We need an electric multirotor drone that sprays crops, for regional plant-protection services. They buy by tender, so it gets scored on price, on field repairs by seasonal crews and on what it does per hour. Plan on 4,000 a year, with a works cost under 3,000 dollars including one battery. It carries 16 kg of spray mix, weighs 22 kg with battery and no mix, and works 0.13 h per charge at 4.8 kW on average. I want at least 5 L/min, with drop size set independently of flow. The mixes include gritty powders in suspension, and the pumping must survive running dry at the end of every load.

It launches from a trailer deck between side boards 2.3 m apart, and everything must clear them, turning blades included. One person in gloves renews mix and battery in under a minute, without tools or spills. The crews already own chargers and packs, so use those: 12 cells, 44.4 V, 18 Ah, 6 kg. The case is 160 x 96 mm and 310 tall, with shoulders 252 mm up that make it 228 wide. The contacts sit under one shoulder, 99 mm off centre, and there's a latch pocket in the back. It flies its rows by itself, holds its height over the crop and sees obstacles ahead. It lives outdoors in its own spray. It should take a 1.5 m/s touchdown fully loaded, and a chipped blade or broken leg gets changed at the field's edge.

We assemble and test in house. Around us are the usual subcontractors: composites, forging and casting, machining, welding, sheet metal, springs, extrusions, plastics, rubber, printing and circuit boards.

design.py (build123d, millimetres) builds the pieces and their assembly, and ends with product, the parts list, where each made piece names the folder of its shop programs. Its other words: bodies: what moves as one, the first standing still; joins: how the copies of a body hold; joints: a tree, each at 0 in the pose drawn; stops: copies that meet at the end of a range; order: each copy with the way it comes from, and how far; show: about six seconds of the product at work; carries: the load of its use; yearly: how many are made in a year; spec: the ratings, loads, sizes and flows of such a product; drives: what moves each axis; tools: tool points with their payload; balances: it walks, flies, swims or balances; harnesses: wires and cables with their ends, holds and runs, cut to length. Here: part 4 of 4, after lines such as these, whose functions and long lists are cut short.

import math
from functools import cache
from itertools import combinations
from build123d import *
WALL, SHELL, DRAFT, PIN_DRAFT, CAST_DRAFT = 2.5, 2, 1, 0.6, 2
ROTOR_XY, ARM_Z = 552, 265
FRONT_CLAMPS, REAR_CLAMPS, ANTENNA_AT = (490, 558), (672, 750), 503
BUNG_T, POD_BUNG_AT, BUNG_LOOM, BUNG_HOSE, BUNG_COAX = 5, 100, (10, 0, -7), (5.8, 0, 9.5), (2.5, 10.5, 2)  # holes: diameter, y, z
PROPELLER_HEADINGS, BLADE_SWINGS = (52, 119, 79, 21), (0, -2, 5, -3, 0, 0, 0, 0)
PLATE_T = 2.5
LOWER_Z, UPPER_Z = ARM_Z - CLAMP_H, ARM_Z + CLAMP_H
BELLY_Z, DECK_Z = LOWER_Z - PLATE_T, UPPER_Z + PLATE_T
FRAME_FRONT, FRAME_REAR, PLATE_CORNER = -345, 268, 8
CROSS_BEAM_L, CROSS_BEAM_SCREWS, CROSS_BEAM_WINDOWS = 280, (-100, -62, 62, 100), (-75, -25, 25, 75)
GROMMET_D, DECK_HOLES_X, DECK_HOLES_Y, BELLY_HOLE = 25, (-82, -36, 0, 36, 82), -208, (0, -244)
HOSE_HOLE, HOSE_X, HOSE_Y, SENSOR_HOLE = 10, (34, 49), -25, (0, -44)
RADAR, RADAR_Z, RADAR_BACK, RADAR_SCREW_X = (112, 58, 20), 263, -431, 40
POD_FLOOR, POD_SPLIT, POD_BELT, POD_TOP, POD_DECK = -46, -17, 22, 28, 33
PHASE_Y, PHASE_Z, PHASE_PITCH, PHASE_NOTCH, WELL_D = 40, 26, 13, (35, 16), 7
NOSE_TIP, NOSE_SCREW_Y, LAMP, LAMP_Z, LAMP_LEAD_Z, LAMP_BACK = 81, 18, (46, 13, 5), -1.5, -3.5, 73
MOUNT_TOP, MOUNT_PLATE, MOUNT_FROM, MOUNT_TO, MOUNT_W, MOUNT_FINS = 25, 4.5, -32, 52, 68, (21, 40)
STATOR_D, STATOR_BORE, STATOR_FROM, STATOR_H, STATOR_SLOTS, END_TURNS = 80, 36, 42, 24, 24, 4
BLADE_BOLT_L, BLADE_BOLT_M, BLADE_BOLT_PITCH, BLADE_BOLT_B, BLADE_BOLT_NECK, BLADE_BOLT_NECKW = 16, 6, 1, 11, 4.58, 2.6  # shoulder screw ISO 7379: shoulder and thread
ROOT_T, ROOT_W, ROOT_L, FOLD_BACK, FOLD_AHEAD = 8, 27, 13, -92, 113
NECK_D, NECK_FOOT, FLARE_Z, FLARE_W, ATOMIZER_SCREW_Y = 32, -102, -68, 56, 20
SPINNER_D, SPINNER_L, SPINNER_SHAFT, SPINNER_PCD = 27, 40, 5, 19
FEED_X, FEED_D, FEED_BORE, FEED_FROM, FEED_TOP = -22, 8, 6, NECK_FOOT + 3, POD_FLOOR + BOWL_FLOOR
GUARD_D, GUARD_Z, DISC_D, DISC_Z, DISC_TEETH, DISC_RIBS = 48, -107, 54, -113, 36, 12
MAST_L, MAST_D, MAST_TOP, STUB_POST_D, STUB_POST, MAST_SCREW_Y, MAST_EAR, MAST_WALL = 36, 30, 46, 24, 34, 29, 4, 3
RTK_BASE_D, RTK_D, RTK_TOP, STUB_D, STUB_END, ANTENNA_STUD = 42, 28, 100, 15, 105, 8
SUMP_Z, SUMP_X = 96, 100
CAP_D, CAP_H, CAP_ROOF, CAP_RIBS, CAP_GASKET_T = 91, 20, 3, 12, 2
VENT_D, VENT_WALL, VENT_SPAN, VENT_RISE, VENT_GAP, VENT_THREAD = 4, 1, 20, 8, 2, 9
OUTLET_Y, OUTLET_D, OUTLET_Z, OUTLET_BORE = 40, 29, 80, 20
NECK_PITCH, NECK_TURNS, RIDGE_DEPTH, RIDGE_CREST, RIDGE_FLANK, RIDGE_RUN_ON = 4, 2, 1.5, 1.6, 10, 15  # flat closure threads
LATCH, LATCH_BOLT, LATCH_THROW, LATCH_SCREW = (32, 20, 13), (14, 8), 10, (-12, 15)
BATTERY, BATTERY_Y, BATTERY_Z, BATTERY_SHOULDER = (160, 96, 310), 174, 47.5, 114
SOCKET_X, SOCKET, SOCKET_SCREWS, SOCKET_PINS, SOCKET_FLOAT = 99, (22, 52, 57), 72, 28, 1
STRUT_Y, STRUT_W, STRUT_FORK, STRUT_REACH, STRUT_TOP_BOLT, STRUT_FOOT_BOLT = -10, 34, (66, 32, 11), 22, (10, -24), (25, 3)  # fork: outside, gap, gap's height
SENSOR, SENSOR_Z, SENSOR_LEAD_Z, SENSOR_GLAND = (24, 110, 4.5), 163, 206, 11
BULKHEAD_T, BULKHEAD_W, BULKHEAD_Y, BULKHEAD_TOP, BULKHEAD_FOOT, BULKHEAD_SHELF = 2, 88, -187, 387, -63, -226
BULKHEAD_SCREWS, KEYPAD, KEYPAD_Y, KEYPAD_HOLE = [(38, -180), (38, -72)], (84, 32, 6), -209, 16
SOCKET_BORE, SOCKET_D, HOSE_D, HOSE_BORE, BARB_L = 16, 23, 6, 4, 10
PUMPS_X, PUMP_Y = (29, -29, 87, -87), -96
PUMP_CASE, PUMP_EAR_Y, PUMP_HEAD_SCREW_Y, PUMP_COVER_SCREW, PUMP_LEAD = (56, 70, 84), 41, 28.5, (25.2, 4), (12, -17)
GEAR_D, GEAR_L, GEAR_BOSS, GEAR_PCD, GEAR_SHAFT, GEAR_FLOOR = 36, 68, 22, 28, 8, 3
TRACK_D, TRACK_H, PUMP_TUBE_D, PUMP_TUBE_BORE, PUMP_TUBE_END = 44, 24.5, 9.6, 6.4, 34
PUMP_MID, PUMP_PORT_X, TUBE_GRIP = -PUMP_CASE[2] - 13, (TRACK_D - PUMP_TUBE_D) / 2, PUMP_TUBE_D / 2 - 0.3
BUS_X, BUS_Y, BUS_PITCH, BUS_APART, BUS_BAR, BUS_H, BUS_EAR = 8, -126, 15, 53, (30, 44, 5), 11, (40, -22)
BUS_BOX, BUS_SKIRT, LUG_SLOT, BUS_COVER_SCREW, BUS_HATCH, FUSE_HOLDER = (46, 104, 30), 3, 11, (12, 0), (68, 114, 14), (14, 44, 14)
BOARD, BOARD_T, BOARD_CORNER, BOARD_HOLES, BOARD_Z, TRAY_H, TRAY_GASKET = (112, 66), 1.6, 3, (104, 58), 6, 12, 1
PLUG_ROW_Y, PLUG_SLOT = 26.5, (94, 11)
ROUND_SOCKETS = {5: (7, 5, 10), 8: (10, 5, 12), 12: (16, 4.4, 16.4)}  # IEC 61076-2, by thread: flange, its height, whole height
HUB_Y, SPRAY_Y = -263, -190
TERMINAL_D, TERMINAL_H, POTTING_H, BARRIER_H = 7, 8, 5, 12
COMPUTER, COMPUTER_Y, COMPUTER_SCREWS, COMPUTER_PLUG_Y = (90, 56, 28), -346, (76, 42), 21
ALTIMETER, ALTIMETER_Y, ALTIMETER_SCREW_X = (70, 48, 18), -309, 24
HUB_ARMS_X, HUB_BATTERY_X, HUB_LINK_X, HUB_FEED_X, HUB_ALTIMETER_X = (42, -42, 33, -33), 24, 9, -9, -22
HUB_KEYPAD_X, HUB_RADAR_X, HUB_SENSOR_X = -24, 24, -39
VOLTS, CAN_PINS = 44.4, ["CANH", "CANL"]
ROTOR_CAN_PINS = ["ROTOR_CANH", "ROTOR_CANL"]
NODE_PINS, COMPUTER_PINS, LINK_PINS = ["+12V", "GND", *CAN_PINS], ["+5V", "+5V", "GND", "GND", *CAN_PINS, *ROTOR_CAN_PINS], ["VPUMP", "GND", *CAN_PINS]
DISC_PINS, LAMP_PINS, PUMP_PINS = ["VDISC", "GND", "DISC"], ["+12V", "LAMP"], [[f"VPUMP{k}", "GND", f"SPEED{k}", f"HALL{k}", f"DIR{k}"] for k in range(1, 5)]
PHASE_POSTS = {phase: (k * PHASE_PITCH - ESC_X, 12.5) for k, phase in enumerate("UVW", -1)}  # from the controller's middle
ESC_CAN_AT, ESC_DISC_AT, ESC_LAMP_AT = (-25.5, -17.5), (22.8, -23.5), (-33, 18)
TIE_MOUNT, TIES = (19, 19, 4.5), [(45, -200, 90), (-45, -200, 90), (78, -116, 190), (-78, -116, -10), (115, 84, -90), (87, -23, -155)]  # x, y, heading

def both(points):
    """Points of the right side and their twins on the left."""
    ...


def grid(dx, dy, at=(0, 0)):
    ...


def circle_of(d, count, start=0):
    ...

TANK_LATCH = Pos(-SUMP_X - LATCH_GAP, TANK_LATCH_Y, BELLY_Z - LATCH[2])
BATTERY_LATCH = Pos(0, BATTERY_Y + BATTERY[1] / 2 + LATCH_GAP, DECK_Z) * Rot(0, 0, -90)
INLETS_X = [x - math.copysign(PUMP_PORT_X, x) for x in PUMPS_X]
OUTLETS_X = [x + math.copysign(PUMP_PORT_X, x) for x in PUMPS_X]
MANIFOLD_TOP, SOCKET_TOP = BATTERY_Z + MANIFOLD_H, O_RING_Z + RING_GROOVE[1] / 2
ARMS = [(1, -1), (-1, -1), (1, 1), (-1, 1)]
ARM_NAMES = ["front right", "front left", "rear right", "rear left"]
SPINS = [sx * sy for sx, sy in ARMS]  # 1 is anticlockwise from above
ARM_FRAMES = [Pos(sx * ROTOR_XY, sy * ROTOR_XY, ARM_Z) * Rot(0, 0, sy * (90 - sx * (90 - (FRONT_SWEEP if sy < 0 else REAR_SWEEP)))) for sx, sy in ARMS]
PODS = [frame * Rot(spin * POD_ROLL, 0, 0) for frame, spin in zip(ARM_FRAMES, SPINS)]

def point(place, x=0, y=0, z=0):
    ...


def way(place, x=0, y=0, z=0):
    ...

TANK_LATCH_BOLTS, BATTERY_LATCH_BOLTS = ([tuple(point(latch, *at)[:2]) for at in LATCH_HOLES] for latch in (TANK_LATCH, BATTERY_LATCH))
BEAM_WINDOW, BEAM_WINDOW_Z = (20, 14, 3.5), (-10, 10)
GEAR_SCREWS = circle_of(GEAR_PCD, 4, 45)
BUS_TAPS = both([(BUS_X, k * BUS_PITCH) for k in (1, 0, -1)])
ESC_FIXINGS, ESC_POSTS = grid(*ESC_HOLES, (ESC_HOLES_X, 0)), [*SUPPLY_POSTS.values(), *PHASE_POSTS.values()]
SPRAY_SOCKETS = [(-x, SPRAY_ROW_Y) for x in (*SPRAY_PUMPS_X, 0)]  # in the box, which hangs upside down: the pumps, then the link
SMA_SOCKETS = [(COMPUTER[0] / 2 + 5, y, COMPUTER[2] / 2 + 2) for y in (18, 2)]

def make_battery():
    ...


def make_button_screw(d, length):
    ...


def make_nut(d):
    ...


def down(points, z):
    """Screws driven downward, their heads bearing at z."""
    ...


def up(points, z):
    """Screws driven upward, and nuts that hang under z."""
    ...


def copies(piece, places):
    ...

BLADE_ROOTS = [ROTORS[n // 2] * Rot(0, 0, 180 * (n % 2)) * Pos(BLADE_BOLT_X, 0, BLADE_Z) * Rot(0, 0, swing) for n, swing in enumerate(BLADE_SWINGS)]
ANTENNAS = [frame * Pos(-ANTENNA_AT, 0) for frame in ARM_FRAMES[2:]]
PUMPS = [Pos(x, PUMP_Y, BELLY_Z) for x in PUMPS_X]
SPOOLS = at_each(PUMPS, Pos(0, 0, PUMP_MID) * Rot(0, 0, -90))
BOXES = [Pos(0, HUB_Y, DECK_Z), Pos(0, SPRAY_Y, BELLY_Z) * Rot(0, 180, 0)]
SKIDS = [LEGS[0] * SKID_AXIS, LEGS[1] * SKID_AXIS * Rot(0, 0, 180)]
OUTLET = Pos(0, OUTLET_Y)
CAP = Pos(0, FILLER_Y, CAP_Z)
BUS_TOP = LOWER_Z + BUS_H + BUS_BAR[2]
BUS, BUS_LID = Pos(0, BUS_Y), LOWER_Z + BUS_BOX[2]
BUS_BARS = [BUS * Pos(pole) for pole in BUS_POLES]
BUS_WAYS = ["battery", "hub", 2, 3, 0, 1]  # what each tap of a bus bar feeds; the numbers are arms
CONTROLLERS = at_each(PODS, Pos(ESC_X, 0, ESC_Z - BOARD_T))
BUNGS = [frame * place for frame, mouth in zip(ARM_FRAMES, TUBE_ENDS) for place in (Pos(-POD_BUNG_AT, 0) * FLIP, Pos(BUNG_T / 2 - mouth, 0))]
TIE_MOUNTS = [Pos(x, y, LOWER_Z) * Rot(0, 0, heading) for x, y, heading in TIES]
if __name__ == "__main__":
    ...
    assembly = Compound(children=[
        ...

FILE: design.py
        *copies(make_button_screw(4, 12), up(TANK_LATCH_BOLTS, BELLY_Z - WALL) + down(BATTERY_LATCH_BOLTS, DECK_Z + WALL)),  # Latch screw
        *copies(make_nut(4), down(TANK_LATCH_BOLTS, LOWER_Z) + up(BATTERY_LATCH_BOLTS, UPPER_Z)),  # Latch nut
        Pos(0, BATTERY_Y, BATTERY_Z) * make_battery(),  # Battery-1
    ])


# ---- The product

RED, BLACK, WHITE, ANODISED = "#e0202e plastic", "#1f2022 plastic", "#f4f4ef plastic", "black anodised"
MADE = {
    ("aluminium 6061-T6", ANODISED): ["Bottom plate", "Top plate", "Battery floor", "Stator base", "Motor bell", "Blade clamp", "Skid"],
    ("aluminium 6063-T6", ANODISED): ["Cross beam", "Side beam", "Leg block"],
    ("aluminium 5052-H32", ANODISED): ["Battery hanger", "Manifold strut", "Bulkhead"],
    ("aluminium A380", "black paint"): ["Arm clamp"],
    ("aluminium A380", "#e0202e paint"): ["Motor mount", "Mount cap"],
    ("stainless steel 420", "stainless steel"): ["Motor shaft"],
    ("stainless steel 304", "stainless steel"): ["Vent tube", "Valve spring"],
    ("copper", "tin"): ["Bus bar"],
    ("PC", RED): ["Canopy", "Pod hood", "Pod bowl", "Motor shroud"],  # a PC and PBT blend that bears the spray
    ("ASA", BLACK): ["Chin", "Pod nose", "Board tray", "Board lid", "Spray lid"],
    ("PA6-GF30", BLACK): ["Front right leg", "Front left leg", "Rear right leg", "Rear left leg", "Right stay", "Left stay", "Antenna mast", "Antenna clamp", "Pump housing", "Pump head", "Pump cover"],
    ("PA6-GF30", "#55565a plastic"): ["CW propeller blade", "CCW propeller blade"],
    ("PA6-GF30 V0", BLACK): ["Bus carrier", "Bus cover"],
    ("PBT-GF30", BLACK): ["Atomizer body", "Feed ring"],
    ("acetal (POM)", BLACK): ["Atomizer disc", "Roller carrier"],
    ("acetal (POM)", WHITE): ["Pump roller"],
    ("TPU", "#d9995c plastic"): ["Feed tube"],
    ("HDPE", WHITE): ["Tank", "Tank cap"],
    ("PP", BLACK): ["Valve body", "Manifold", "Manifold lid", "Tank funnel"],
    ("PET", WHITE): ["Reflector"],
    ("rubber EPDM", "black rubber"): ["Skid foot", "Tank pad", "Cap gasket", "Outlet gasket", "Arm bung"],
    ("foam", "black foam"): ["Hub gasket", "Spray gasket"],
    ("silicone", "grey rubber"): ["Thermal pad"],  # soft, ceramic-filled, 3 W/m K
    ("FR4", "green"): ["Motor controller board", "Hub board", "Spray board"],  # conformally coated after soldering
}
# Screws are stainless, the blade bolts class 12.9 in zinc flake. Those in tapped metal have a nylon locking patch,
# as liquid thread lock cracks the shells; the terminal and lug screws have captive spring washers
STANDARD = {
    "ISO7380 M3x6": ["Atomizer motor screw", "Controller screw", "Chin screw"],
    "ISO7380 M3x8": ["Radar screw", "Bowl screw", "Disc screw", "Gearbox screw", "Computer screw"],
    "ISO7380 M3x12": ["Hood screw", "Shroud screw"],
    "ISO7380 M4x8": ["Beam screw", "Stay screw", "Bulkhead screw"],
    "ISO7380 M4x12": ["Cradle bolt", "Latch screw"],
    "ISO7380 M4x16": ["Manifold bolt", "Socket bolt"],
    "ISO7380 M4x25": ["Skid bolt", "Hub screw"],
    "ISO4762 M4x6": ["Lug screw"], "ISO4762 M4x12": ["Clamp screw"], "ISO4762 M4x16": ["Mount screw", "Mast bolt"], "ISO4762 M4x30": ["Clamp bolt"], "ISO4762 M4x70": ["Leg bolt"],
    "ISO4762 M5x8": ["Terminal screw"], "ISO10642 M5x12": ["Motor screw"], "ISO7089 M6": ["Blade nut washer"],
    "TAPPING 2.9x9.5": ["Nose screw", "Atomizer screw", "Pump screw", "Head screw", "Cover screw", "Carrier screw"], "TAPPING 2.9x13": ["Bus screw"],
    "TAPPING 2.9x16": ["Tray screw"], "TAPPING 4.2x13": ["Canopy screw"], "TAPPING 4.2x32": ["Spacer screw"],
    "ISO10511 M4": ["Leg nut", "Skid nut", "Mast nut", "Cradle nut", "Manifold nut", "Latch nut"], "ISO7040 M6": ["Blade nut"], "ISO4035 M8": ["Antenna nut"], "CLINCH M4": ["Clinch nut"],
    "ISO2338 4x20": ["Roller pin"], "BEARING 6001": ["Bearing outer ring", "Bearing inner ring"], "ORING 15x2": ["Valve seal"],
}


def bought(name, material, finish, grams, **more):
    return {"bought": name, "material": material, "finish": finish, "grams": grams, **more}


def thread(male, d, pitch, z0, z1, at=(0, 0)):
    return {"male": male, "d": d, "pitch": pitch, "from": [*at, z0], "to": [*at, z1]}


def tapped_m3(points, depth):
    return [thread(False, 3, 0.5, 0, depth, at) for at in points]


ROTOR_MOTOR = "frameless brushless outrunner motor 8024, 24 slots 22 poles, 90 KV, 48 V 1300 W, sensorless"
ATOMIZER_MOTOR = "sealed brushless motor 27 x 40 with driver and Hall sensors, 48 V 60 W, 16000 rpm"
PUMP_MOTOR = "brushless planetary gear motor 36 mm with driver, direction input and Hall speed output, 10:1, 48 V 35 W, 500 rpm, 0.5 N m"
LATCH_UNIT = "spring slam latch, bevelled reversible bolt 14 x 8, throw 10, 6 to 14 N"
STUD = [thread(True, ANTENNA_STUD, 1.25, 0, -9)]
PIECES = {
    **{name: {"folder": name.lower().replace(" ", "_"), "material": material, "finish": finish} for (material, finish), names in MADE.items() for name in names},
    **{name: {"bought": size} for size, names in STANDARD.items() for name in names},
    "Front arm": bought("roll-wrapped carbon fibre tube 40 x 36, cut to 540 and drilled", "carbon fibre", "#2b2b2d plastic", 200),
    "Rear arm": bought("roll-wrapped carbon fibre tube 40 x 36, cut to 732 and drilled", "carbon fibre", "#2b2b2d plastic", 270),
    "Motor stator": bought(ROTOR_MOTOR, "laminated silicon steel and copper", "copper", 520),
    "Magnet ring": bought(ROTOR_MOTOR, "steel ring with neodymium magnets", "nickel", 292),
    "Wave washer": bought("wave washer 21 x 27 x 0.3 for bearing preload, 3 high, 60 N at 1.2", "spring steel", "steel", 0.5),
    "Circlip": bought("shaft circlip DIN 471 12 x 1, groove 11.5 x 1.1", "spring steel", "blackened steel", 0.5, flexible=True),
    "Arm pin": bought("grooved pin 4 x 8, stainless steel, ISO 8740", "stainless steel", "stainless steel", 0.8),
    "Hub spacer": bought("aluminium spacer 8 x 4.2 x 10", "aluminium", ANODISED, 1),
    "Canopy spacer": bought("nylon spacer 8 x 4.5 x 20", "PA6", BLACK, 0.8),
    "Tie mount": bought("self-adhesive cable tie mount 19 x 19", "PA6", BLACK, 0.8),
    "Blade washer": bought("ptfe washer 8.4 x 24 x 1", "PTFE", BLACK, 0.9),
    "Blade bolt": bought("shoulder screw 8 x 16, M6, ISO 7379, 12.9", "alloy steel 12.9", "zinc steel", 13.5,
                         threads=[thread(True, BLADE_BOLT_M, BLADE_BOLT_PITCH, -BLADE_BOLT_NECKW, -BLADE_BOLT_B)]),
    "Blade bush": bought("sintered bronze bush 8 x 10 x 7.5", "sintered bronze", "bronze", 1.4),
    "Blade spring": bought("stainless disc spring DIN 2093 B, 16 x 8.2 x 0.6, 380 N", "stainless spring steel", "stainless steel", 0.7, flexible=True),
    "Leg washer": bought("large washer ISO 7093 M4, 4.3 x 12 x 1", "stainless steel", "stainless steel", 0.8),
    "Float bush": bought("flanged spacer bush 4.2 x 6 x 3.3, flange 16 x 1", "stainless steel", "stainless steel", 1.9),
    "Latch case": bought(LATCH_UNIT, "aluminium", ANODISED, 17),
    "Latch bolt": bought(LATCH_UNIT, "stainless steel", "stainless steel", 36),
    "Controller terminal": bought("surface-mount screw terminal M4, 7 x 8, 70 A", "brass", "tin", 1.9, threads=[thread(False, 4, 0.7, TERMINAL_H, 1)]),
    "Signal socket": bought("sealed board socket M5, 2 pins, IP67, 60 V 1 A", "PA6 and plated brass", "nickel", 1.2),
    "Atomizer socket": bought("sealed board socket M8, 3 pins, IP67, 60 V 3 A", "PA6 and plated brass", "nickel", 2.5),
    "Pump socket": bought("sealed board socket M12 A, 5 pins, IP67, 60 V 4 A", "PA6 and plated brass", "nickel", 5),
    "Link socket": bought("sealed board socket M12 T, 4 pins, IP67, 63 V 12 A", "PA6 and plated brass", "nickel", 6),
    "Controller potting": bought("polyurethane potting resin, V0", "polyurethane resin", BLACK, 30),
    "Atomizer potting": bought("heat-conducting potting resin, 1 W/m K", "polyurethane resin", BLACK, 5),
    "Feed fuse": bought("sealed holder with blade fuse 10 A 58 V and AWG16 leads", "PA6 and plated copper", BLACK, 14),
    "Level sensor": bought("self-adhesive sealed capacitive liquid level sensor, reads through the tank's wall, CAN, 12 V 0.3 W", "PBT", BLACK, 18),
    "Atomizer motor": bought(ATOMIZER_MOTOR, "aluminium, steel and copper", "aluminium", 85, threads=tapped_m3(circle_of(SPINNER_PCD, 2, 90), 6)),
    "Atomizer shaft": bought(ATOMIZER_MOTOR, "stainless steel", "stainless steel", 7, threads=tapped_m3([(0, 0)], 8)),
    "Pump motor": bought(PUMP_MOTOR, "steel and copper", "steel", 230, threads=tapped_m3(GEAR_SCREWS, 7)),
    "Pump shaft": bought(PUMP_MOTOR, "stainless steel", "stainless steel", 15),
    "Pump tube": bought("peristaltic pump tube 9.6 x 6.4", "silicone", "#d9c08c rubber", 5, tube=PUMP_TUBE_D),
    "Hose barb": bought("reducing hose connector 6.4 to 4", "PP", WHITE, 0.5),
    "Valve ball": bought("ground rubber ball 10, FKM 70 Shore A", "rubber FKM", "black rubber", 1),
    "Strainer": bought("thimble strainer 15 x 26, 50 mesh, flanged", "PP", WHITE, 2),
    "Grommet": bought("rubber grommet for a 25 mm hole, 25 x 19, 2.5 mm panel", "rubber EPDM", "black rubber", 2.8),
    "Hose grommet": bought("rubber grommet for a 10 mm hole, 10 x 7, 2.5 mm panel", "rubber EPDM", "black rubber", 0.7),
    "Lamp": bought("sealed LED marker lamp 46 x 13, 12 V 1 W", "PC", "#38383c plastic", 6),
    "RTK antenna": bought("helical GNSS antenna with M8 stud and coax lead", "ASA", BLACK, 35, threads=STUD),
    "Radio antenna": bought("2.4 GHz stub antenna with M8 stud and coax lead", "ASA", BLACK, 15, threads=STUD),
    "Flight computer": bought("sealed flight computer with IMU, barometer, compass, RTK receiver and radio, 5 V 8 W", "aluminium", ANODISED, 210, threads=tapped_m3(grid(*COMPUTER_SCREWS), 7)),
    "Obstacle radar": bought("24 GHz obstacle radar module, CAN, 12 V 3 W", "PBT", "#5c5c60 plastic", 130, threads=tapped_m3(both([(RADAR_SCREW_X, 0)]), 7)),
    "Height radar": bought("24 GHz radar altimeter module, CAN, 12 V 2 W", "PBT", BLACK, 75, threads=tapped_m3(both([(ALTIMETER_SCREW_X, 0)]), 7)),
    "Keypad": bought("self-adhesive sealed CAN keypad, 5 keys with lamps, 12 V", "PC", "#55565a plastic", 20),
    "Battery socket": bought("anti-spark battery socket, 2 poles 150 A and 2 data pins, with moulded-in leads of 25 mm2", "PA6 and plated copper", BLACK, 110),
    "Battery": bought("12S lithium polymer battery pack 44.4 V 18 Ah in a hard, keyed case, with BMS protection, thermistor, fuse and power switch", "PC-ABS V0 case", "#2b2b2d plastic", 6000),
}
PIECES["Vent tube"]["threads"] = [thread(True, VENT_D, 0.7, 0, -VENT_THREAD, (-VENT_SPAN / 2, 0))]
PIECES["Tank cap"]["threads"] = [thread(False, VENT_D, 0.7, CAP_H, CAP_H - VENT_THREAD, (-VENT_SPAN / 2, 0))]

UP, DOWN, AHEAD, ASTERN = [0, 0, 1], [0, 0, -1], [0, -1, 0], [0, 1, 0]


def one(piece, k=0):
    return f"{piece}-{k + 1}"


def some(piece, count, k=0):
    """The k-th set of count copies."""
    return [one(piece, k * count + i) for i in range(count)]


def put(what, side=None, travel=60):
    step = {"put": [what] if isinstance(what, str) else what}
    return {**step, "from": side, "travel": travel} if side else step


def built(name, steps, side, travel):
    """A group is built aside, then fitted."""
    return [{"group": name, "steps": steps}, put("@" + name, side, travel)]


def landing_gear_steps(k):
    inward, outward, side = way(SKIDS[k], z=-1), way(SKIDS[k], z=1), ("right", "left")[k]
    return [put(some("Leg block", 2, k), [1 - 2 * k, 0, 0], 40), put(some("Leg bolt", 12)[k::2], UP, 80), put([f"Front {side} leg-1", f"Rear {side} leg-1"], DOWN),
            *({"put": some(piece, 12)[k::2], "path": [[0, 0, -9], [11 * (2 * k - 1), 0, 0], [0, 0, -240]]} for piece in ("Leg washer", "Leg nut")),
            *built(f"{side} skid", [put(one("Skid", k)), put(one("Skid foot", 2 * k), AHEAD, 120), put(one("Skid foot", 2 * k + 1), ASTERN, 120)], inward, 40),
            put(some("Skid bolt", 4, k), outward), put(some("Skid nut", 4, k), inward)]


def pump_steps(k):
    rotor = [put(one("Roller carrier", 2 * k + 1)), put(some("Roller pin", 3, k), UP), put(some("Pump roller", 3, k), UP), put(one("Roller carrier", 2 * k), UP)]
    return built(f"pump {k + 1}", [
        put(one("Pump housing", k)), put([one("Pump motor", k), one("Pump shaft", k)], UP, 120), put(some("Gearbox screw", 4, k), DOWN),
        *built(f"pump rotor {k + 1}", rotor, DOWN, 40), put(one("Pump head", k), DOWN), put(some("Head screw", 2, k), DOWN),
        {"put": [one("Pump tube", k)], "in_place": "wound"}, put(some("Hose barb", 2, k), ASTERN), put(one("Pump cover", k), DOWN), put(some("Cover screw", 2, k), DOWN)], DOWN, 60)


def arm_steps(k):
    name, above, below, out, inboard = ARM_NAMES[k], way(PODS[k], z=1), way(PODS[k], z=-1), way(PODS[k], 1), way(PODS[k], -1)
    hood = [put(one("Pod hood", k)), put(one("Pod nose", k), out), put(some("Nose screw", 2, k), inboard, 20), put(one("Lamp", k), out),
            put(one("Reflector", 2 * k), way(PODS[k], y=-1)), put(one("Reflector", 2 * k + 1), way(PODS[k], y=1))]
    lower, upper = ([one("Bearing outer ring", n), one("Bearing inner ring", n)] for n in (2 * k, 2 * k + 1))
    bell = [put(one("Motor bell", k)), put(one("Motor shaft", k), below, 80), put(one("Circlip", 2 * k + 1), above), put(upper, below), put(one("Magnet ring", k), below, 80)]
    motor = [put(one("Stator base", k)), put(lower, below),
             put(one("Motor stator", k), above), put(one("Wave washer", k), above), *built(f"{name} bell", bell, above, 80), put(one("Circlip", 2 * k), below),
             put(one("Motor shroud", k), above, 80), put(some("Shroud screw", 4, k), above)]
    controller = [put(one("Motor controller board", k)), put([*some("Controller terminal", 5, k), *some("Signal socket", 2, k), one("Atomizer socket", k)], below),
                  {"put": [one("Controller potting", k)], "in_place": "poured"}]
    clamps, bolts = some("Arm clamp", 2, k), some("Clamp bolt", 4, k)  # the outer clamp is set from the pinned one in a gauge
    tube = [put(TUBES[k]), put(one("Arm bung", 2 * k), out, 90), put(one("Arm bung", 2 * k + 1), inboard, 20), put(clamps, DOWN), put(one("Arm pin", k), DOWN),
            put(some("Arm clamp", 2, 4 + k), UP), put(bolts[::2], UP), put(bolts[1::2], DOWN)]
    steps = [put(one("Motor mount", k)), *built(f"{name} hood", hood, above, 60), put(some("Hood screw", 4, k), above),
             *built(f"{name} motor", motor, above, 40), put(some("Motor screw", 4, k), below),
             put(one("Thermal pad", k), below), *built(f"{name} controller", controller, below, 60), put(some("Controller screw", 4, k), below),
             *built(f"{name} tube", tube, inboard, 60), *built(f"{name} cap", [put(one("Mount cap", k)), put(one("Arm pin", 4 + k), below)], below, 40),
             put(some("Mount screw", 4, k), below), put(some("Lug screw", 5, k), below)]
    if k >= 2:
        i = k - 2
        steps += [*built(f"{name} mast", [put(one("Antenna mast", i)), put(one("RTK antenna", i), UP), put(one("Antenna nut", 2 * i), DOWN)], UP, 40),
                  *built(f"{name} stub", [put(one("Antenna clamp", i)), put(one("Radio antenna", i), DOWN), put(one("Antenna nut", 2 * i + 1), UP)], DOWN, 40),
                  put(some("Mast bolt", 2, i), UP, 20), put(some("Mast nut", 2, i), DOWN, 20)]
    return built(f"{name} arm", steps, UP, 60)


def atomizer_steps(k):
    above, below = way(PODS[k], z=1), way(PODS[k], z=-1)
    atomizer = [put(one("Atomizer body", k)), put([one("Atomizer motor", k), one("Atomizer shaft", k)], above, 80), put(some("Atomizer motor screw", 2, k), below),
                {"put": [one("Atomizer potting", k)], "in_place": "poured"}, put(one("Feed ring", k), below), put(one("Atomizer disc", k), below), put(one("Disc screw", k), below),
                put(one("Pod bowl", k), above), put(some("Atomizer screw", 2, k), above), put(one("Feed tube", k), above, 100), put(one("Hose barb", 8 + k), above)]
    return [*built(f"{ARM_NAMES[k]} atomizer", atomizer, below, 50), put(some("Bowl screw", 4, k), below)]


def box_steps(k, *layers):
    outside, inside = (UP, DOWN) if k == 0 else (DOWN, UP)
    return [*(put(layer, outside, 30) for layer in (one("Board tray", k), *layers)), put(some("Tray screw", 4, k), inside, 30)]


def latch_steps(k, outside, inside):
    return [put([one("Latch case", k), one("Latch bolt", k)], outside), put(some("Latch screw", 2, k), outside), put(some("Latch nut", 2, k), inside)]


def from_the_sides(nuts):
    """Nuts under an overhang come in from the right and the left in turn."""
    return [{"put": nuts[k::2], "path": [[0, 0, 10], [60 * side, 0, 0]]} for k, side in enumerate((1, -1))]


TUBES = some("Front arm", 2) + some("Rear arm", 2)
BLADES = some("CW propeller blade", 2) + some("CCW propeller blade", 4) + some("CW propeller blade", 2, 1)
STAYS = ["Right stay-1", "Left stay-1"]

ORDER = [
    put("Bottom plate-1"), put(["Grommet-6", *some("Hose grommet", 5)], UP),
    put(some("Cross beam", 2) + some("Side beam", 4), UP), put(some("Beam screw", 16), DOWN), *latch_steps(0, DOWN, UP),
    *built("cradle", [put("Battery floor-1"), *built("manifold", [put("Manifold-1"), put("Manifold lid-1", UP), put("Valve seal-1", UP), put("Tank funnel-1", UP)], UP, 30),
                      *from_the_sides(some("Float bush", 2)), put(some("Manifold bolt", 2), DOWN), *from_the_sides(some("Manifold nut", 2)),
                      put([*some("Battery hanger", 2), "Manifold strut-1"], UP), put(some("Cradle bolt", 6), DOWN), *from_the_sides(some("Cradle nut", 6)), put("Level sensor-1", ASTERN)], DOWN, 30),
    put("Battery socket-1", UP), put(some("Float bush", 2, 1), UP), put(some("Cradle bolt", 10)[6:] + some("Socket bolt", 2), UP), put(some("Cradle nut", 6, 1), DOWN),
    *built("bus", [put("Bus carrier-1"), put(some("Bus bar", 2), UP), put(some("Bus screw", 4), UP)], UP, 30), put(some("Carrier screw", 2), DOWN),
    *(step for k in range(4) for step in (*arm_steps(k), put(some("Clamp screw", 4, k), DOWN))),
    *(step for k in range(4) for step in (*pump_steps(k), put(some("Pump screw", 2, k), UP))),
    *box_steps(1, "Spray board-1", [*some("Pump socket", 4), "Link socket-1"], "Spray gasket-1", "Spray lid-1"), put("Height radar-1", DOWN), put(some("Radar screw", 2, 1), UP),
    put(some("Tie mount", len(TIES)), UP), put(some("Terminal screw", 12), UP), put("Bus cover-1", UP), put("Feed fuse-1", UP), put(some("Bus screw", 2, 2), UP),
    *built("deck", [put("Top plate-1"), put(some("Clinch nut", 8), DOWN), put(some("Grommet", 5), UP), *box_steps(0, "Hub board-1", "Hub gasket-1", "Board lid-1"),
                    put("Flight computer-1", UP), put(some("Computer screw", 4), DOWN), *latch_steps(1, UP, DOWN),
                    put("Bulkhead-1", UP), put(some("Bulkhead screw", 4), UP), put("Keypad-1", UP)], UP, 60),
    put(some("Beam screw", 16, 1) + some("Clamp screw", 16, 1), UP),
    *landing_gear_steps(0), *landing_gear_steps(1), *(step for k in range(4) for step in atomizer_steps(k)), put(some("Canopy spacer", 2), UP),
    *built("canopy", [put("Canopy-1"), put(STAYS, DOWN), put(some("Canopy screw", 2), DOWN)], UP, 180),
    put(some("Stay screw", 4), UP), put(some("Spacer screw", 2), DOWN),
    *built("chin", [put("Chin-1"), put("Obstacle radar-1", AHEAD), put(some("Radar screw", 2), ASTERN)], [0, -0.6, -0.8], 160), put(some("Chin screw", 4), AHEAD),
]
for k, pod in enumerate(PODS):
    above, below, washers = way(pod, z=1), way(pod, z=-1), some("Blade washer", 4, k)
    bushed = [step for n in (2 * k, 2 * k + 1) for step in built(f"blade {n + 1}", [put(BLADES[n]), put(one("Blade bush", n), above)], above, 60)]
    ORDER += [*built(f"{ARM_NAMES[k]} propeller", [
        put(one("Blade clamp", 2 * k)), put(washers[::2] + some("Hub spacer", 4, k), above), *bushed,
        put(washers[1::2], above), put(one("Blade clamp", 2 * k + 1), above), put(some("Blade spring", 2, k), below), put(some("Blade bolt", 2, k), below),
        put(some("Blade nut washer", 2, k), above), put(some("Blade nut", 2, k), above)], above, 40), put(some("Hub screw", 4, k), above)]
TANK_STEPS = [put("Tank-1"), put("Strainer-1", DOWN), put("Outlet gasket-1", DOWN), put("Valve spring-1", DOWN), put("Valve ball-1", DOWN),
              {**put("Valve body-1", DOWN, 16), "lead": NECK_PITCH, "at": point(OUTLET)},
              put("Cap gasket-1", UP), {**put("Tank cap-1", UP, 24), "lead": NECK_PITCH, "at": point(CAP)}, put("Vent tube-1", UP)]
ORDER += [put(some("Tank pad", 4), UP), {"group": "tank", "steps": TANK_STEPS},
          {**put("@tank", UP, 360), "aside": {"Latch bolt-1": way(TANK_LATCH, -LATCH_THROW)}}, {**put("Battery-1", UP, 460), "aside": {"Latch bolt-2": way(BATTERY_LATCH, -LATCH_THROW)}}]

# The valve's ball counts with the tank; as the tank is lifted, its spring drives it 4.4 down onto its seat, while the O-ring seals for 8
BODIES = {"frame": ["Bottom plate-1"], "tank": [step["put"][0] for step in TANK_STEPS[:-3]], "cap": ["Tank cap-1", "Cap gasket-1", "Vent tube-1"], "battery": ["Battery-1"]}
JOINTS = []
for k, (body, y, latch) in enumerate((("tank", OUTLET_Y, TANK_LATCH), ("battery", BATTERY_Y, BATTERY_LATCH))):
    BODIES[f"{body} latch"] = [one("Latch bolt", k)]
    JOINTS += [{"name": f"{body} latch", "type": "slide", "on": "frame", "moves": f"{body} latch", "at": point(latch, z=LATCH[2] / 2), "axis": way(latch, -1), "range": [0, LATCH_THROW]},
               {"name": f"{body} lift", "type": "slide", "on": "frame", "moves": body, "at": [0, y, DECK_Z], "axis": UP, "range": [0, 260], "comes_out": True,
                "after": {f"{body} latch": LATCH_THROW}, "holds_by": [one("Latch bolt", k), one(body.title())]}]
JOINTS.append({"name": "filler cap", "type": "screw", "on": "tank", "moves": "cap", "at": point(CAP), "axis": UP, "pitch": NECK_PITCH, "range": [0, 1080],
               "comes_out": True, "holds_by": ["Cap gasket-1", "Tank-1"]})
# The welds are ultrasonic. The strainer is only a light push fit: the screwed valve body holds it
JOINS = [["Manifold lid-1", "Manifold-1", "weld"], ["Tank funnel-1", "Manifold lid-1", "weld"], ["Keypad-1", "Bulkhead-1", "glue"], ["Strainer-1", "Tank-1", "press"],
         ["Level sensor-1", "Manifold strut-1", "glue"], *([socket, "Spray board-1", "solder"] for socket in (*some("Pump socket", 4), "Link socket-1")),
         *([nut, "Top plate-1", "press"] for nut in some("Clinch nut", 8)), *([cushion, "Top plate-1", "glue"] for cushion in some("Tank pad", 4)),
         *([one(half, i), one("Rear arm", i), "clamp"] for half in ("Antenna mast", "Antenna clamp") for i in range(2)),
         *([mount, "Bottom plate-1", "glue"] for mount in some("Tie mount", len(TIES)))]
DRIVES, STOPS = [], []


def driven(name, members, place, by, rated, peak, rpm):
    BODIES[name] = members
    JOINTS.append({"name": name, "type": "hinge", "on": "frame", "moves": name, "at": point(place), "axis": way(place, z=1)})
    DRIVES.append({"joint": name, "by": by, "rated": rated, "peak": peak, "speed": 6 * rpm})


for k, pod in enumerate(PODS):
    turning = {"Motor shaft": 1, "Motor bell": 1, "Magnet ring": 1, "Motor shroud": 1, "Shroud screw": 4, "Bearing inner ring": 2, "Circlip": 2,
               "Blade clamp": 2, "Hub spacer": 4, "Hub screw": 4, "Blade washer": 4, "Blade spring": 2, "Blade bolt": 2, "Blade nut washer": 2, "Blade nut": 2}
    driven(f"{ARM_NAMES[k]} rotor", [name for piece, count in turning.items() for name in some(piece, count, k)],
           pod * Pos(0, 0, STATOR_FROM), [one("Motor stator", k), one("Magnet ring", k)], 4.5, 8, 3100)
    for i, n in enumerate((2 * k, 2 * k + 1)):  # the blades fold by hand, against the friction of their sprung washers
        name, blade, back, ahead = f"{ARM_NAMES[k]} blade {i + 1}", BLADES[n], *(SPINS[k] * fold - BLADE_SWINGS[n] for fold in (FOLD_BACK, FOLD_AHEAD))
        BODIES[name] = [blade, one("Blade bush", n)]
        JOINTS.append({"name": name, "type": "hinge", "on": f"{ARM_NAMES[k]} rotor", "moves": name, "at": point(BLADE_ROOTS[n]), "axis": way(pod, z=1),
                       "range": sorted((back, ahead)), "holds_by": [one("Blade washer", 2 * n), blade]})
        STOPS += [{"joint": name, "at": back, "between": [blade, one("Motor shroud", k)]},
                  {"joint": name, "at": ahead, "between": [blade, some("Hub spacer", 4, k)[3 * i if SPINS[k] > 0 else 1 + i]]}]
    driven(f"{ARM_NAMES[k]} atomizer", [one("Atomizer shaft", k), one("Atomizer disc", k), one("Disc screw", k)],
           pod * Pos(0, 0, NECK_FOOT), [one("Atomizer motor", k), one("Atomizer shaft", k)], 0.03, 0.06, 16000)
    # The rollers count with their carrier, though each also spins on its pin
    driven(f"pump {k + 1}", [one("Pump shaft", k), *some("Roller carrier", 2, k), *some("Roller pin", 3, k), *some("Pump roller", 3, k)],
           SPOOLS[k], [one("Pump motor", k), one("Pump shaft", k)], 0.5, 1, 500)
    JOINS += [[one("Motor stator", k), one("Stator base", k), "glue"], [one("Magnet ring", k), one("Motor bell", k), "glue"], [one("Motor shaft", k), one("Motor bell", k), "press"],
              [one("Bearing outer ring", 2 * k), one("Stator base", k), "press"], [one("Bearing inner ring", 2 * k + 1), one("Motor shaft", k), "press"],
              *([one("Blade bush", n), BLADES[n], "press"] for n in (2 * k, 2 * k + 1)),
              *([part, one("Motor controller board", k), "solder"] for part in (*some("Controller terminal", 5, k), *some("Signal socket", 2, k), one("Atomizer socket", k))),
              [one("Controller potting", k), one("Motor controller board", k), "glue"], [one("Atomizer potting", k), one("Atomizer body", k), "glue"],
              [one("Arm pin", k), one("Arm clamp", 2 * k + 1), "press"], [one("Arm pin", 4 + k), one("Mount cap", k), "press"],
              *([half, TUBES[k], "clamp"] for half in (one("Motor mount", k), one("Mount cap", k), *some("Arm clamp", 2, k), *some("Arm clamp", 2, 4 + k))),
              [one("Lamp", k), one("Pod nose", k), "glue"], *([patch, one("Pod hood", k), "glue"] for patch in some("Reflector", 2, k)),
              [one("Feed ring", k), one("Atomizer body", k), "weld"], [one("Feed tube", k), one("Atomizer body", k), "press"], [one("Hose barb", 8 + k), one("Feed tube", k), "press"],
              [one("Skid foot", k), one("Skid", k // 2), "press"], *([stopper, TUBES[k], "press"] for stopper in some("Arm bung", 2, k)),
              *([half, one("Pump shaft", k), "press"] for half in some("Roller carrier", 2, k)),
              *([pin, half, "press"] for pin in some("Roller pin", 3, k) for half in some("Roller carrier", 2, k)),
              [one("Pump head", k), one("Pump tube", k), "clamp"], *([barb, one("Pump tube", k), "press"] for barb in some("Hose barb", 2, k))]


def running(rotors, discs, pumps, seconds):
    move = {}
    for k, name in enumerate(ARM_NAMES):
        move.update({f"{name} rotor": 360 * rotors * SPINS[k], f"{name} atomizer": 360 * discs * SPINS[k], f"pump {k + 1}": 360 * pumps * ARMS[k][0]})
    return {"move": move, "seconds": seconds, "steady": True}


# ---- Wiring and hoses
# 44.4 V, 120 A spraying with a full tank, 270 A for seconds: battery (switch, fuse and protection inside) > socket > bus bars
#   4 x 29 A: bus bars > arm loom > motor controller > three phases of the rotor motor, 33 A (sensorless); no fuse that could stop one rotor
#             controller, fuse 2 A > atomizer motor 1.2 A (driver inside); the controller's 12 V converter > gate drivers, logic, lamp 0.1 A
#   3.6 A, 7 A for seconds: plus bar > feed fuse 10 A > hub
#             hub, fuse 7 A > spray board, fuses 2 A > four pump motors 0.8 A each, 1.6 A at their peak (drivers inside: speed and direction in, Hall pulses back)
#             hub, fuse 1 A > 12 V > 5 V > flight computer 1.6 A
#             hub, fuse 1 A > 12 V > obstacle radar 0.25 A, height radar 0.17 A, keypad 0.05 A, level sensor 0.03 A
# One CAN bus joins the computer to the four controllers, a second to spray board, radars, sensor, keypad and battery; four coax leads join it to the antennas
# Ring lugs have glue-lined sleeves, and are coated with silicone once they are tight

FRONT_LOOM, REAR_LOOM = [69, 69, 110, 485, 65, 115, 49, 155], [69, 69, 110, 680, 67, 66, 75, 210]
FRONT_HOSE, REAR_HOSE = [118, 280, 485, 104], [138, 205, 680, 104]
LENGTHS = {"battery loom": [69, 125, 98, 155, 305], "fuse lead": [100], "hub feed": [65, 105, 100], "spray link": [240], "computer lead": [75], "keypad lead": [125],
           "front right loom": FRONT_LOOM, "front left loom": FRONT_LOOM, "rear right loom": REAR_LOOM, "rear left loom": REAR_LOOM,
           "phase U": [31], "phase V": [31], "phase W": [31], "lamp": [115], "atomizer": [100], "suction hose": [94],
           "front right hose": FRONT_HOSE, "front left hose": FRONT_HOSE, "rear right hose": REAR_HOSE, "rear left hose": REAR_HOSE,
           "pump 1 lead": [105], "pump 2 lead": [100], "pump 3 lead": [125], "pump 4 lead": [110],
           "RTK antenna lead": [290, 315], "Radio antenna lead": [275, 330], "height radar lead": [215], "obstacle radar lead": [365], "level sensor lead": [435]}
OVER_DECK, UNDER_BELLY = DECK_Z + 36, BELLY_Z - 36
NODE_COLOURS = ["red", "black", "yellow", "green", "white"]
DOUBLED_COLOURS = ["red", "red", "black", "black", "yellow", "green", "white", "blue"]


def end(on, by, at, out, **more):
    return {"on": on, "by": by, "at": list(at), "out": list(out), **more}


def plug(board, ref, **more):
    return {"board": board, "ref": ref, **more}


def lug(user, pole, **more):
    """A ring terminal on the plus (0) or minus (1) bar."""
    x, y = BUS_TAPS[BUS_WAYS.index(user)]
    return end(one("Bus bar", pole), "ring M5", point(BUS_BARS[pole], x, y, BUS_TOP), (x / BUS_X, 0, 0), row=UP, after=ARMS_IN, **more)


def controller_lug(k, i, out):
    place = CONTROLLERS[k]
    return end(one("Controller terminal", 5 * k + i), "ring M4", point(place, *ESC_POSTS[i], -TERMINAL_H), way(place, *out), row=way(place, z=-1))


def controller_plug(k, socket, size, pins, at, **more):
    return end(socket, f"M{size} {len(pins)}", point(CONTROLLERS[k], *at, -ROUND_SOCKETS[size][2]), way(CONTROLLERS[k], z=-1), **more)


def spray_plug(k, socket, kind, leaves, **more):
    return end(socket, kind, point(BOXES[1], *SPRAY_SOCKETS[k], BOARD_Z + BOARD_T + ROUND_SOCKETS[12][2]), DOWN, exit=leaves, **more)


def bung(n, hole, side=1):
    return {"by": one("Arm bung", n), "at": point(BUNGS[n], 0, side * hole[1], hole[2]), "along": way(BUNGS[n], 1)}


def tie(k, bundle):
    return {"tie": one("Tie mount", k), "at": point(TIE_MOUNTS[k], z=TIE_MOUNT[2] + bundle / 2), "along": way(TIE_MOUNTS[k], 1), "after": ARMS_IN}


def pin_to_pin(nets, colours, gauge, amps, a="a", b="b", first=1):
    return [[net, f"{a}.{pin + first}", f"{b}.{pin + 1}", f"{gauge} silicone {colour}", amps if colour in ("red", "black") else 0.03]
            for pin, (net, colour) in enumerate(zip(nets, colours))]


def through_deck(x, to_x):
    """Up through a grommet and over to the hub's rear row of sockets."""
    return [[x, DECK_HOLES_Y, UPPER_Z - 10], [x, DECK_HOLES_Y, DECK_Z + 16], [(x + to_x) / 2, (DECK_HOLES_Y + HUB_Y + PLUG_ROW_Y) / 2, OVER_DECK]]


def over_hub(x, to_x):
    """Up through a grommet and over the lid to the hub's front row."""
    return [[x, DECK_HOLES_Y - 5, UPPER_Z - 10], [x, DECK_HOLES_Y - 5, DECK_Z + 30], [(x + to_x) / 2, HUB_Y + 15, OVER_DECK + 14], [to_x, HUB_Y - 18, OVER_DECK + 4]]


def node_plug(ref, **more):
    return plug("Hub board-1", ref, keyed="any of the four like sockets serves", **more)


def harness(name, after, ends, runs, **more):
    """runs: (from, points on the way, to, cover); their cut lengths stand in LENGTHS."""
    lengths = next(cuts for kind, cuts in LENGTHS.items() if name.endswith(kind))
    return {"name": name, "after": after, "ends": ends, **more,
            "runs": [{"via": [a, length, *points, b], **({"cover": cover} if cover else {})} for (a, points, b, cover), length in zip(runs, lengths)]}


def lead(name, after, a, points, b, wires, cover="twisted"):
    return harness(name, after, {"a": a, "b": b}, [("a", points, "b", cover)], wires=wires)


def line(name, after, a, points, b, kind, d):
    return harness(name, after, {"a": a, "b": b}, [("a", points, "b", None)], cables=[{"kind": kind, "d": d, "from": "a", "to": "b"}])


def in_pod(k, *points):
    return [point(PODS[k], *p) for p in points]


def in_arm(k, y, z, *distances):
    """Inside an arm, at these distances from its motor."""
    return [point(ARM_FRAMES[k], -s, y, z) for s in distances]


def arm_loom(k):
    side = ARMS[k][0]
    ends = {"plus": lug(k, 0), "minus": lug(k, 1), "hub": plug("Hub board-1", f"J{2 + k}", after=DECK_ON, keyed="numbered sleeve", fitted_in_place=True),
            "in": controller_lug(k, 0, (-1, 0)), "out": controller_lug(k, 1, (-1, 0)),
            "can": controller_plug(k, one("Signal socket", 2 * k), 5, CAN_PINS, ESC_CAN_AT, keyed="coloured sleeve")}
    holds = {"pod": bung(2 * k, BUNG_LOOM), "root": bung(2 * k + 1, BUNG_LOOM), "tie": tie(k, 12)}
    to_plus = [[side * 48, -160, ARM_Z + 2], [side * 44, -130, ARM_Z + 5]] if k < 2 else []
    to_hub = [[side * 38, -180, ARM_Z]] if k < 2 else [[side * 58, -130, ARM_Z], [side * 36, -180, ARM_Z + 6]]
    runs = [("in", [], "pod", None), ("out", [], "pod", None), ("can", in_pod(k, (-20, -14, -23), (-25, -11, -12), (-40, -10, -4)), "pod", "twisted"),
            ("pod", in_arm(k, 8, 0, 260, 400), "root", "braid"), ("root", [], "tie", "braid"), ("tie", to_plus, "plus", None), ("tie", [], "minus", None),
            ("tie", to_hub + through_deck(side * (DECK_HOLES_X[3] + (4 if k < 2 else 0)), HUB_ARMS_X[k]), "hub", "twisted")]
    wires = [["VBAT", "plus.1", "in.1", "6 mm2 silicone red", 29], ["GND", "minus.1", "out.1", "6 mm2 silicone black", 29], *pin_to_pin(ROTOR_CAN_PINS, NODE_COLOURS[2:], "AWG26", 0, "can", "hub")]
    return harness(f"{ARM_NAMES[k]} loom", one("Mount screw", 4 * k), ends, runs, holds=holds, wires=wires)


def pod_leads(k):
    pod, name, fitted = PODS[k], ARM_NAMES[k], one("Controller screw", 4 * k)
    for i, phase in enumerate(PHASE_POSTS):
        yield lead(f"{name} phase {phase}", fitted, end(one("Motor stator", k), "lead", point(pod, (i - 1) * PHASE_PITCH, PHASE_Y, PHASE_Z), way(pod, z=-1)),
                   [], controller_lug(k, 2 + i, (0, 1)), [[phase, "a.1", "b.1", "6 mm2 silicone black", 33]], None)
    yield lead(f"{name} lamp", one("Lug screw", 5 * k), end(one("Lamp", k), "lead", point(pod, LAMP_BACK, 0, LAMP_LEAD_Z), way(pod, -1), row=way(pod, y=1), pitch=1.2),
               in_pod(k, (MOUNT_TO, 0, LAMP_LEAD_Z), (20, 14, -16), (-12, 18, -27)),
               controller_plug(k, one("Signal socket", 2 * k + 1), 5, LAMP_PINS, ESC_LAMP_AT, keyed="coloured sleeve"), pin_to_pin(LAMP_PINS, NODE_COLOURS, "AWG26", 0.1))
    yield lead(f"{name} atomizer", DECK_ON, end(one("Atomizer motor", k), "lead", point(pod, z=NECK_FOOT + SHELL + SPINNER_L), way(pod, z=1), row=way(pod, y=1), pitch=1.4),
               in_pod(k, (0, 0, POD_FLOOR + 6), (6, 4, -22), (20, 0, -26), (27, -14, -36)),
               controller_plug(k, one("Atomizer socket", k), 8, DISC_PINS, ESC_DISC_AT), pin_to_pin(DISC_PINS, NODE_COLOURS, "AWG24", 1.2))


def pump_lines(k):
    side, pod, hose = ARMS[k][0], PODS[k], f"PU hose {HOSE_D}x{HOSE_BORE} white"
    tip_y, z, x, high = PUMP_Y + PUMP_TUBE_END + BARB_L + 2, BELLY_Z + PUMP_MID, side * HOSE_X[k // 2], ARM_Z + 16
    outlet, inlet = some("Hose barb", 2, k)[::side]
    yield line(f"pump {k + 1} suction hose", "Pump screw-8", end("Manifold lid-1", "fitting", (INLETS_X[k], HOSE_Y, MANIFOLD_TOP + SHELL + BARB_L), UP),
               [], end(inlet, "fitting", (INLETS_X[k], tip_y, z), ASTERN), hose, HOSE_D)
    between_plates = [[x, -110, high], [side * 56, -190, high], [side * 56, -228, high]] if k < 2 else [[x, -90, high], [side * 72, -113, high], [side * 96, -100, high]]
    ends = {"a": end(outlet, "fitting", (OUTLETS_X[k], tip_y, z), ASTERN, after=ARMS_IN),
            "b": end(one("Hose barb", 8 + k), "fitting", point(pod, FEED_X, 0, FEED_TOP + BARB_L + 2), way(pod, z=1))}
    holds = {"slot": {"by": one("Hose grommet", k), "at": [x, HOSE_Y, BELLY_Z + PLATE_T / 2], "along": UP, "after": ARMS_IN}, "root": bung(2 * k + 1, BUNG_HOSE), "pod": bung(2 * k, BUNG_HOSE)}
    # Between the plates a spiral wrap keeps the hose off the cut edge of the bus hatch
    runs = [("a", [[OUTLETS_X[k], HOSE_Y, z + 18]], "slot", None), ("slot", [[x, HOSE_Y - 8, high - 8], [x, HOSE_Y - 30, high], *between_plates], "root", "spiral"),
            ("root", in_arm(k, -9, 0, 400, 260), "pod", None), ("pod", in_pod(k, (-50, 0, -5), (FEED_X - 4, 0, -16)), "b", None)]
    yield harness(f"{ARM_NAMES[k]} hose", one("Lug screw", 5 * k), ends, runs, holds=holds, cables=[{"kind": hose, "d": HOSE_D, "from": "a", "to": "b"}])
    x, y, z = point(PUMPS[k], PUMP_LEAD[0], -math.sqrt((GEAR_D / 2) ** 2 - PUMP_LEAD[0] ** 2), PUMP_LEAD[1])
    yield lead(f"pump {k + 1} lead", one("Gearbox screw", 4 * k), end(one("Pump motor", k), "lead", (x, y, z), AHEAD, row=UP, pitch=1.4), [[x, PUMP_Y - PUMP_EAR_Y, z]],
               spray_plug(k, one("Pump socket", k), "M12 5", ASTERN, keyed="numbered sleeve", after="Height radar-1"), pin_to_pin(PUMP_PINS[k], NODE_COLOURS, "AWG24", 0.8), "braid")


def antenna_leads(i):
    side, mast = ARMS[2 + i][0], ANTENNAS[i]
    for j, (piece, z, out) in enumerate((("RTK antenna", MAST_TOP - 9, DOWN), ("Radio antenna", 9 - STUB_POST, UP))):
        (socket_x, socket_y, socket_z), x = SMA_SOCKETS[j], side * (DECK_HOLES_X[4] + 6 * j - 3)
        socket = (side * socket_x, COMPUTER_Y + socket_y, DECK_Z + socket_z)
        ends = {"a": end(one(piece, i), "lead", point(mast, z=z), out),
                "b": end("Flight computer-1", "SMA", socket, (side, 0, 0), keyed="coloured sleeve", fitted_in_place=True, after=DECK_ON)}
        across = side * (1 - 2 * j)
        to_deck = [[x + side * 4, -140, ARM_Z], [x, DECK_HOLES_Y + 20, ARM_Z + 4], [x, DECK_HOLES_Y, DECK_Z], [x, DECK_HOLES_Y - 22, DECK_Z + 22], [x + side * 6, socket[1] + 24, socket[2]]]
        runs = [("a", [point(mast, -8, 3 * across, 9 - 19 * j), *in_arm(2 + i, across * 11, 4, ANTENNA_AT + 120)], "root", None), ("root", to_deck, "b", None)]
        yield harness(f"{ARM_NAMES[2 + i]} {piece} lead", one("Mast nut", 2 * i), ends, runs, holds={"root": bung(2 * i + 5, BUNG_COAX, across)}, cables=[{"kind": "coax", "d": 2.5, "from": "a", "to": "b"}])


def battery_loom():
    face = (SOCKET_X + 3, BATTERY_Y - SOCKET[1] / 2)
    leads = {pin: [*face, LOWER_Z + z] for pin, z in zip("1234", (9, 17, 19, 27))}
    ends = {"socket": end("Battery socket-1", "lead", (*face, LOWER_Z + 18), AHEAD, pins=leads), "plus": lug("battery", 0, mm2=25), "minus": lug("battery", 1, mm2=25),  # tubular lugs 25-5
            "hub": plug("Hub board-1", "J7", after=DECK_ON, keyed="numbered sleeve")}
    runs = [("socket", [], "rear", None), ("rear", [[TIES[4][0] + 1, 20, ARM_Z - 12], [TIES[4][0] - 4, -6, ARM_Z - 12]], "front", None),
            ("front", [[50, -58, ARM_Z - 12]], "plus", None), ("front", [[62, -60, ARM_Z - 2], [56, -105, ARM_Z + 3]], "minus", None),
            ("front", [[66, -70, ARM_Z + 8], [56, -150, ARM_Z + 10], [32, -190, ARM_Z + 8], *through_deck(DECK_HOLES_X[3] - 4, HUB_BATTERY_X)], "hub", "twisted")]
    wires = [["VBAT", "socket.1", "plus.1", "25 mm2 silicone red", 120], ["GND", "socket.4", "minus.1", "25 mm2 silicone black", 120],
             *pin_to_pin(CAN_PINS, NODE_COLOURS[2:], "AWG26", 0, "socket", "hub", first=2)]
    return harness("battery loom", ARMS_IN, ends, runs, holds={"rear": tie(4, 18), "front": tie(5, 18)}, wires=wires)


def hub_feed():
    rear, front = (end("Feed fuse-1", "lead", (0, BUS_Y + out[1] * FUSE_HOLDER[1] / 2, BUS_LID + SHELL + FUSE_HOLDER[2] / 2), out) for out in (ASTERN, AHEAD))
    yield lead("fuse lead", ARMS_IN, lug("hub", 0), [[-40, -80, ARM_Z], [-24, -70, ARM_Z + 15]], rear, [["VBAT", "a.1", "b.1", "AWG16 silicone red", 3.6]], "sleeve")
    ends = {"plus": front, "minus": lug("hub", 1), "hub": plug("Hub board-1", "J1", after=DECK_ON)}
    runs = [("plus", [], "fork", None), ("minus", [[-34, -146, ARM_Z + 4], [-30, -186, ARM_Z + 4]], "fork", None),
            ("fork", through_deck(-4, HUB_FEED_X)[1:2] + [[-6, DECK_HOLES_Y - 14, OVER_DECK + 12]], "hub", "twisted")]
    wires = [["VFEED", "plus.1", "hub.2", "AWG16 silicone red", 3.6], ["GND", "minus.1", "hub.1", "AWG16 silicone black", 3.6]]
    yield harness("hub feed", ARMS_IN, ends, runs, holds={"fork": {"at": [-4, DECK_HOLES_Y, UPPER_Z - 10], "along": UP}}, wires=wires)


def through_belly(x):
    return [[x, BELLY_HOLE[1], BELLY_Z - 12], [x, BELLY_HOLE[1], LOWER_Z + 8]]


ARMS_IN, DECK_ON = "Tie mount-1", "Clamp screw-32"
ACROSS = {"row": [1, 0, 0], "pitch": 1.2}
HARNESSES = [
    battery_loom(), *hub_feed(), *(each for k in range(4) for each in (arm_loom(k), *pod_leads(k), *pump_lines(k))), *antenna_leads(0), *antenna_leads(1),
    lead("spray link", DECK_ON, spray_plug(4, "Link socket-1", "M12 power 4", AHEAD), [[0, BELLY_HOLE[1] - 14, UNDER_BELLY], *through_belly(3), *through_deck(4, HUB_LINK_X)],
         plug("Hub board-1", "J6", fitted_in_place=True), pin_to_pin(LINK_PINS, NODE_COLOURS, "AWG18", 3.2), "braid"),
    lead("computer lead", "Keypad-1", plug("Hub board-1", "J8"), [[0, HUB_Y - PLUG_ROW_Y - 17, OVER_DECK + 14]],
         end("Flight computer-1", "JST PH 8", (0, COMPUTER_Y + COMPUTER_PLUG_Y, DECK_Z + COMPUTER[2]), UP, row=[1, 0, 0]), pin_to_pin(COMPUTER_PINS, DOUBLED_COLOURS, "AWG24", 0.8)),
    lead("keypad lead", "Keypad-1", end("Keypad-1", "lead", (0, KEYPAD_Y, BULKHEAD_TOP), DOWN, **ACROSS), [[HUB_KEYPAD_X / 2, HUB_Y + 20, OVER_DECK + 26]],
         node_plug("J9"), pin_to_pin(NODE_PINS, NODE_COLOURS, "AWG26", 0.05)),
    lead("height radar lead", DECK_ON, end("Height radar-1", "lead", (-12, ALTIMETER_Y + ALTIMETER[1] / 2, BELLY_Z - 10), ASTERN, **ACROSS),
         through_belly(-5) + through_deck(DECK_HOLES_X[1] + 5, HUB_ALTIMETER_X), node_plug("J10"), pin_to_pin(NODE_PINS, NODE_COLOURS, "AWG26", 0.17), "braid"),
    lead("obstacle radar lead", DECK_ON, end("Obstacle radar-1", "M8 4", (0, RADAR_BACK, RADAR_Z), ASTERN),
         [[CROSS_BEAM_WINDOWS[2], FRAME_FRONT, ARM_Z + BEAM_WINDOW_Z[0]], [30, DECK_HOLES_Y - 24, ARM_Z + 4], *over_hub(DECK_HOLES_X[3], HUB_RADAR_X)],
         node_plug("J11"), pin_to_pin(NODE_PINS, NODE_COLOURS, "AWG26", 0.25), "braid"),
    lead("level sensor lead", DECK_ON, end("Level sensor-1", "lead", (0, STRUT_Y - 4, SENSOR_LEAD_Z), AHEAD, **ACROSS),
         [[*SENSOR_HOLE, BELLY_Z - 10], [*SENSOR_HOLE, LOWER_Z + 10], [-42, -70, UPPER_Z - 5], [-46, -160, UPPER_Z - 5], *over_hub(DECK_HOLES_X[1], HUB_SENSOR_X)],
         node_plug("J12", fitted_in_place=True), pin_to_pin(NODE_PINS, NODE_COLOURS, "AWG26", 0.03), "braid"),
]


product = {
    "name": "Crop-spraying quadcopter drone",
    "yearly": 4000,
    "pieces": PIECES,
    "bodies": BODIES,
    "joins": JOINS,
    "joints": JOINTS,
    "stops": STOPS,
    "drives": DRIVES,
    "order": ORDER,
    "harnesses": HARNESSES,
    "balances": True,
    "tools": [{"on": "Tank-1", "at": [0, -15, 350], "payload_kg": 16}],
    "carries": [{"on": ["Tank-1"], "newtons": 157}],
    "show": [running(1, 0, 0, 1), running(3, 3, 0, 1), running(12, 15, 3, 3), running(14, 18, 3, 1)],
    "spec": {"grams": 22000, "volts": 44.4, "watts": 4800, "run_hours": 0.13, "use": "outdoor, wet", "rpm": 2350,
             "flows": [{"of": "water", "bar": 0.1, "in": [0, OUTLET_Y + 25, SUMP_Z + 20], "out": [INLETS_X[2], HOSE_Y, MANIFOLD_TOP + BARB_L]},
                       {"of": "water", "bar": 0.1, "in": point(PODS[0], FEED_X, 0, FEED_TOP + BARB_L), "out": point(PODS[0], -6, 0, GUARD_Z + 1)}]},
}
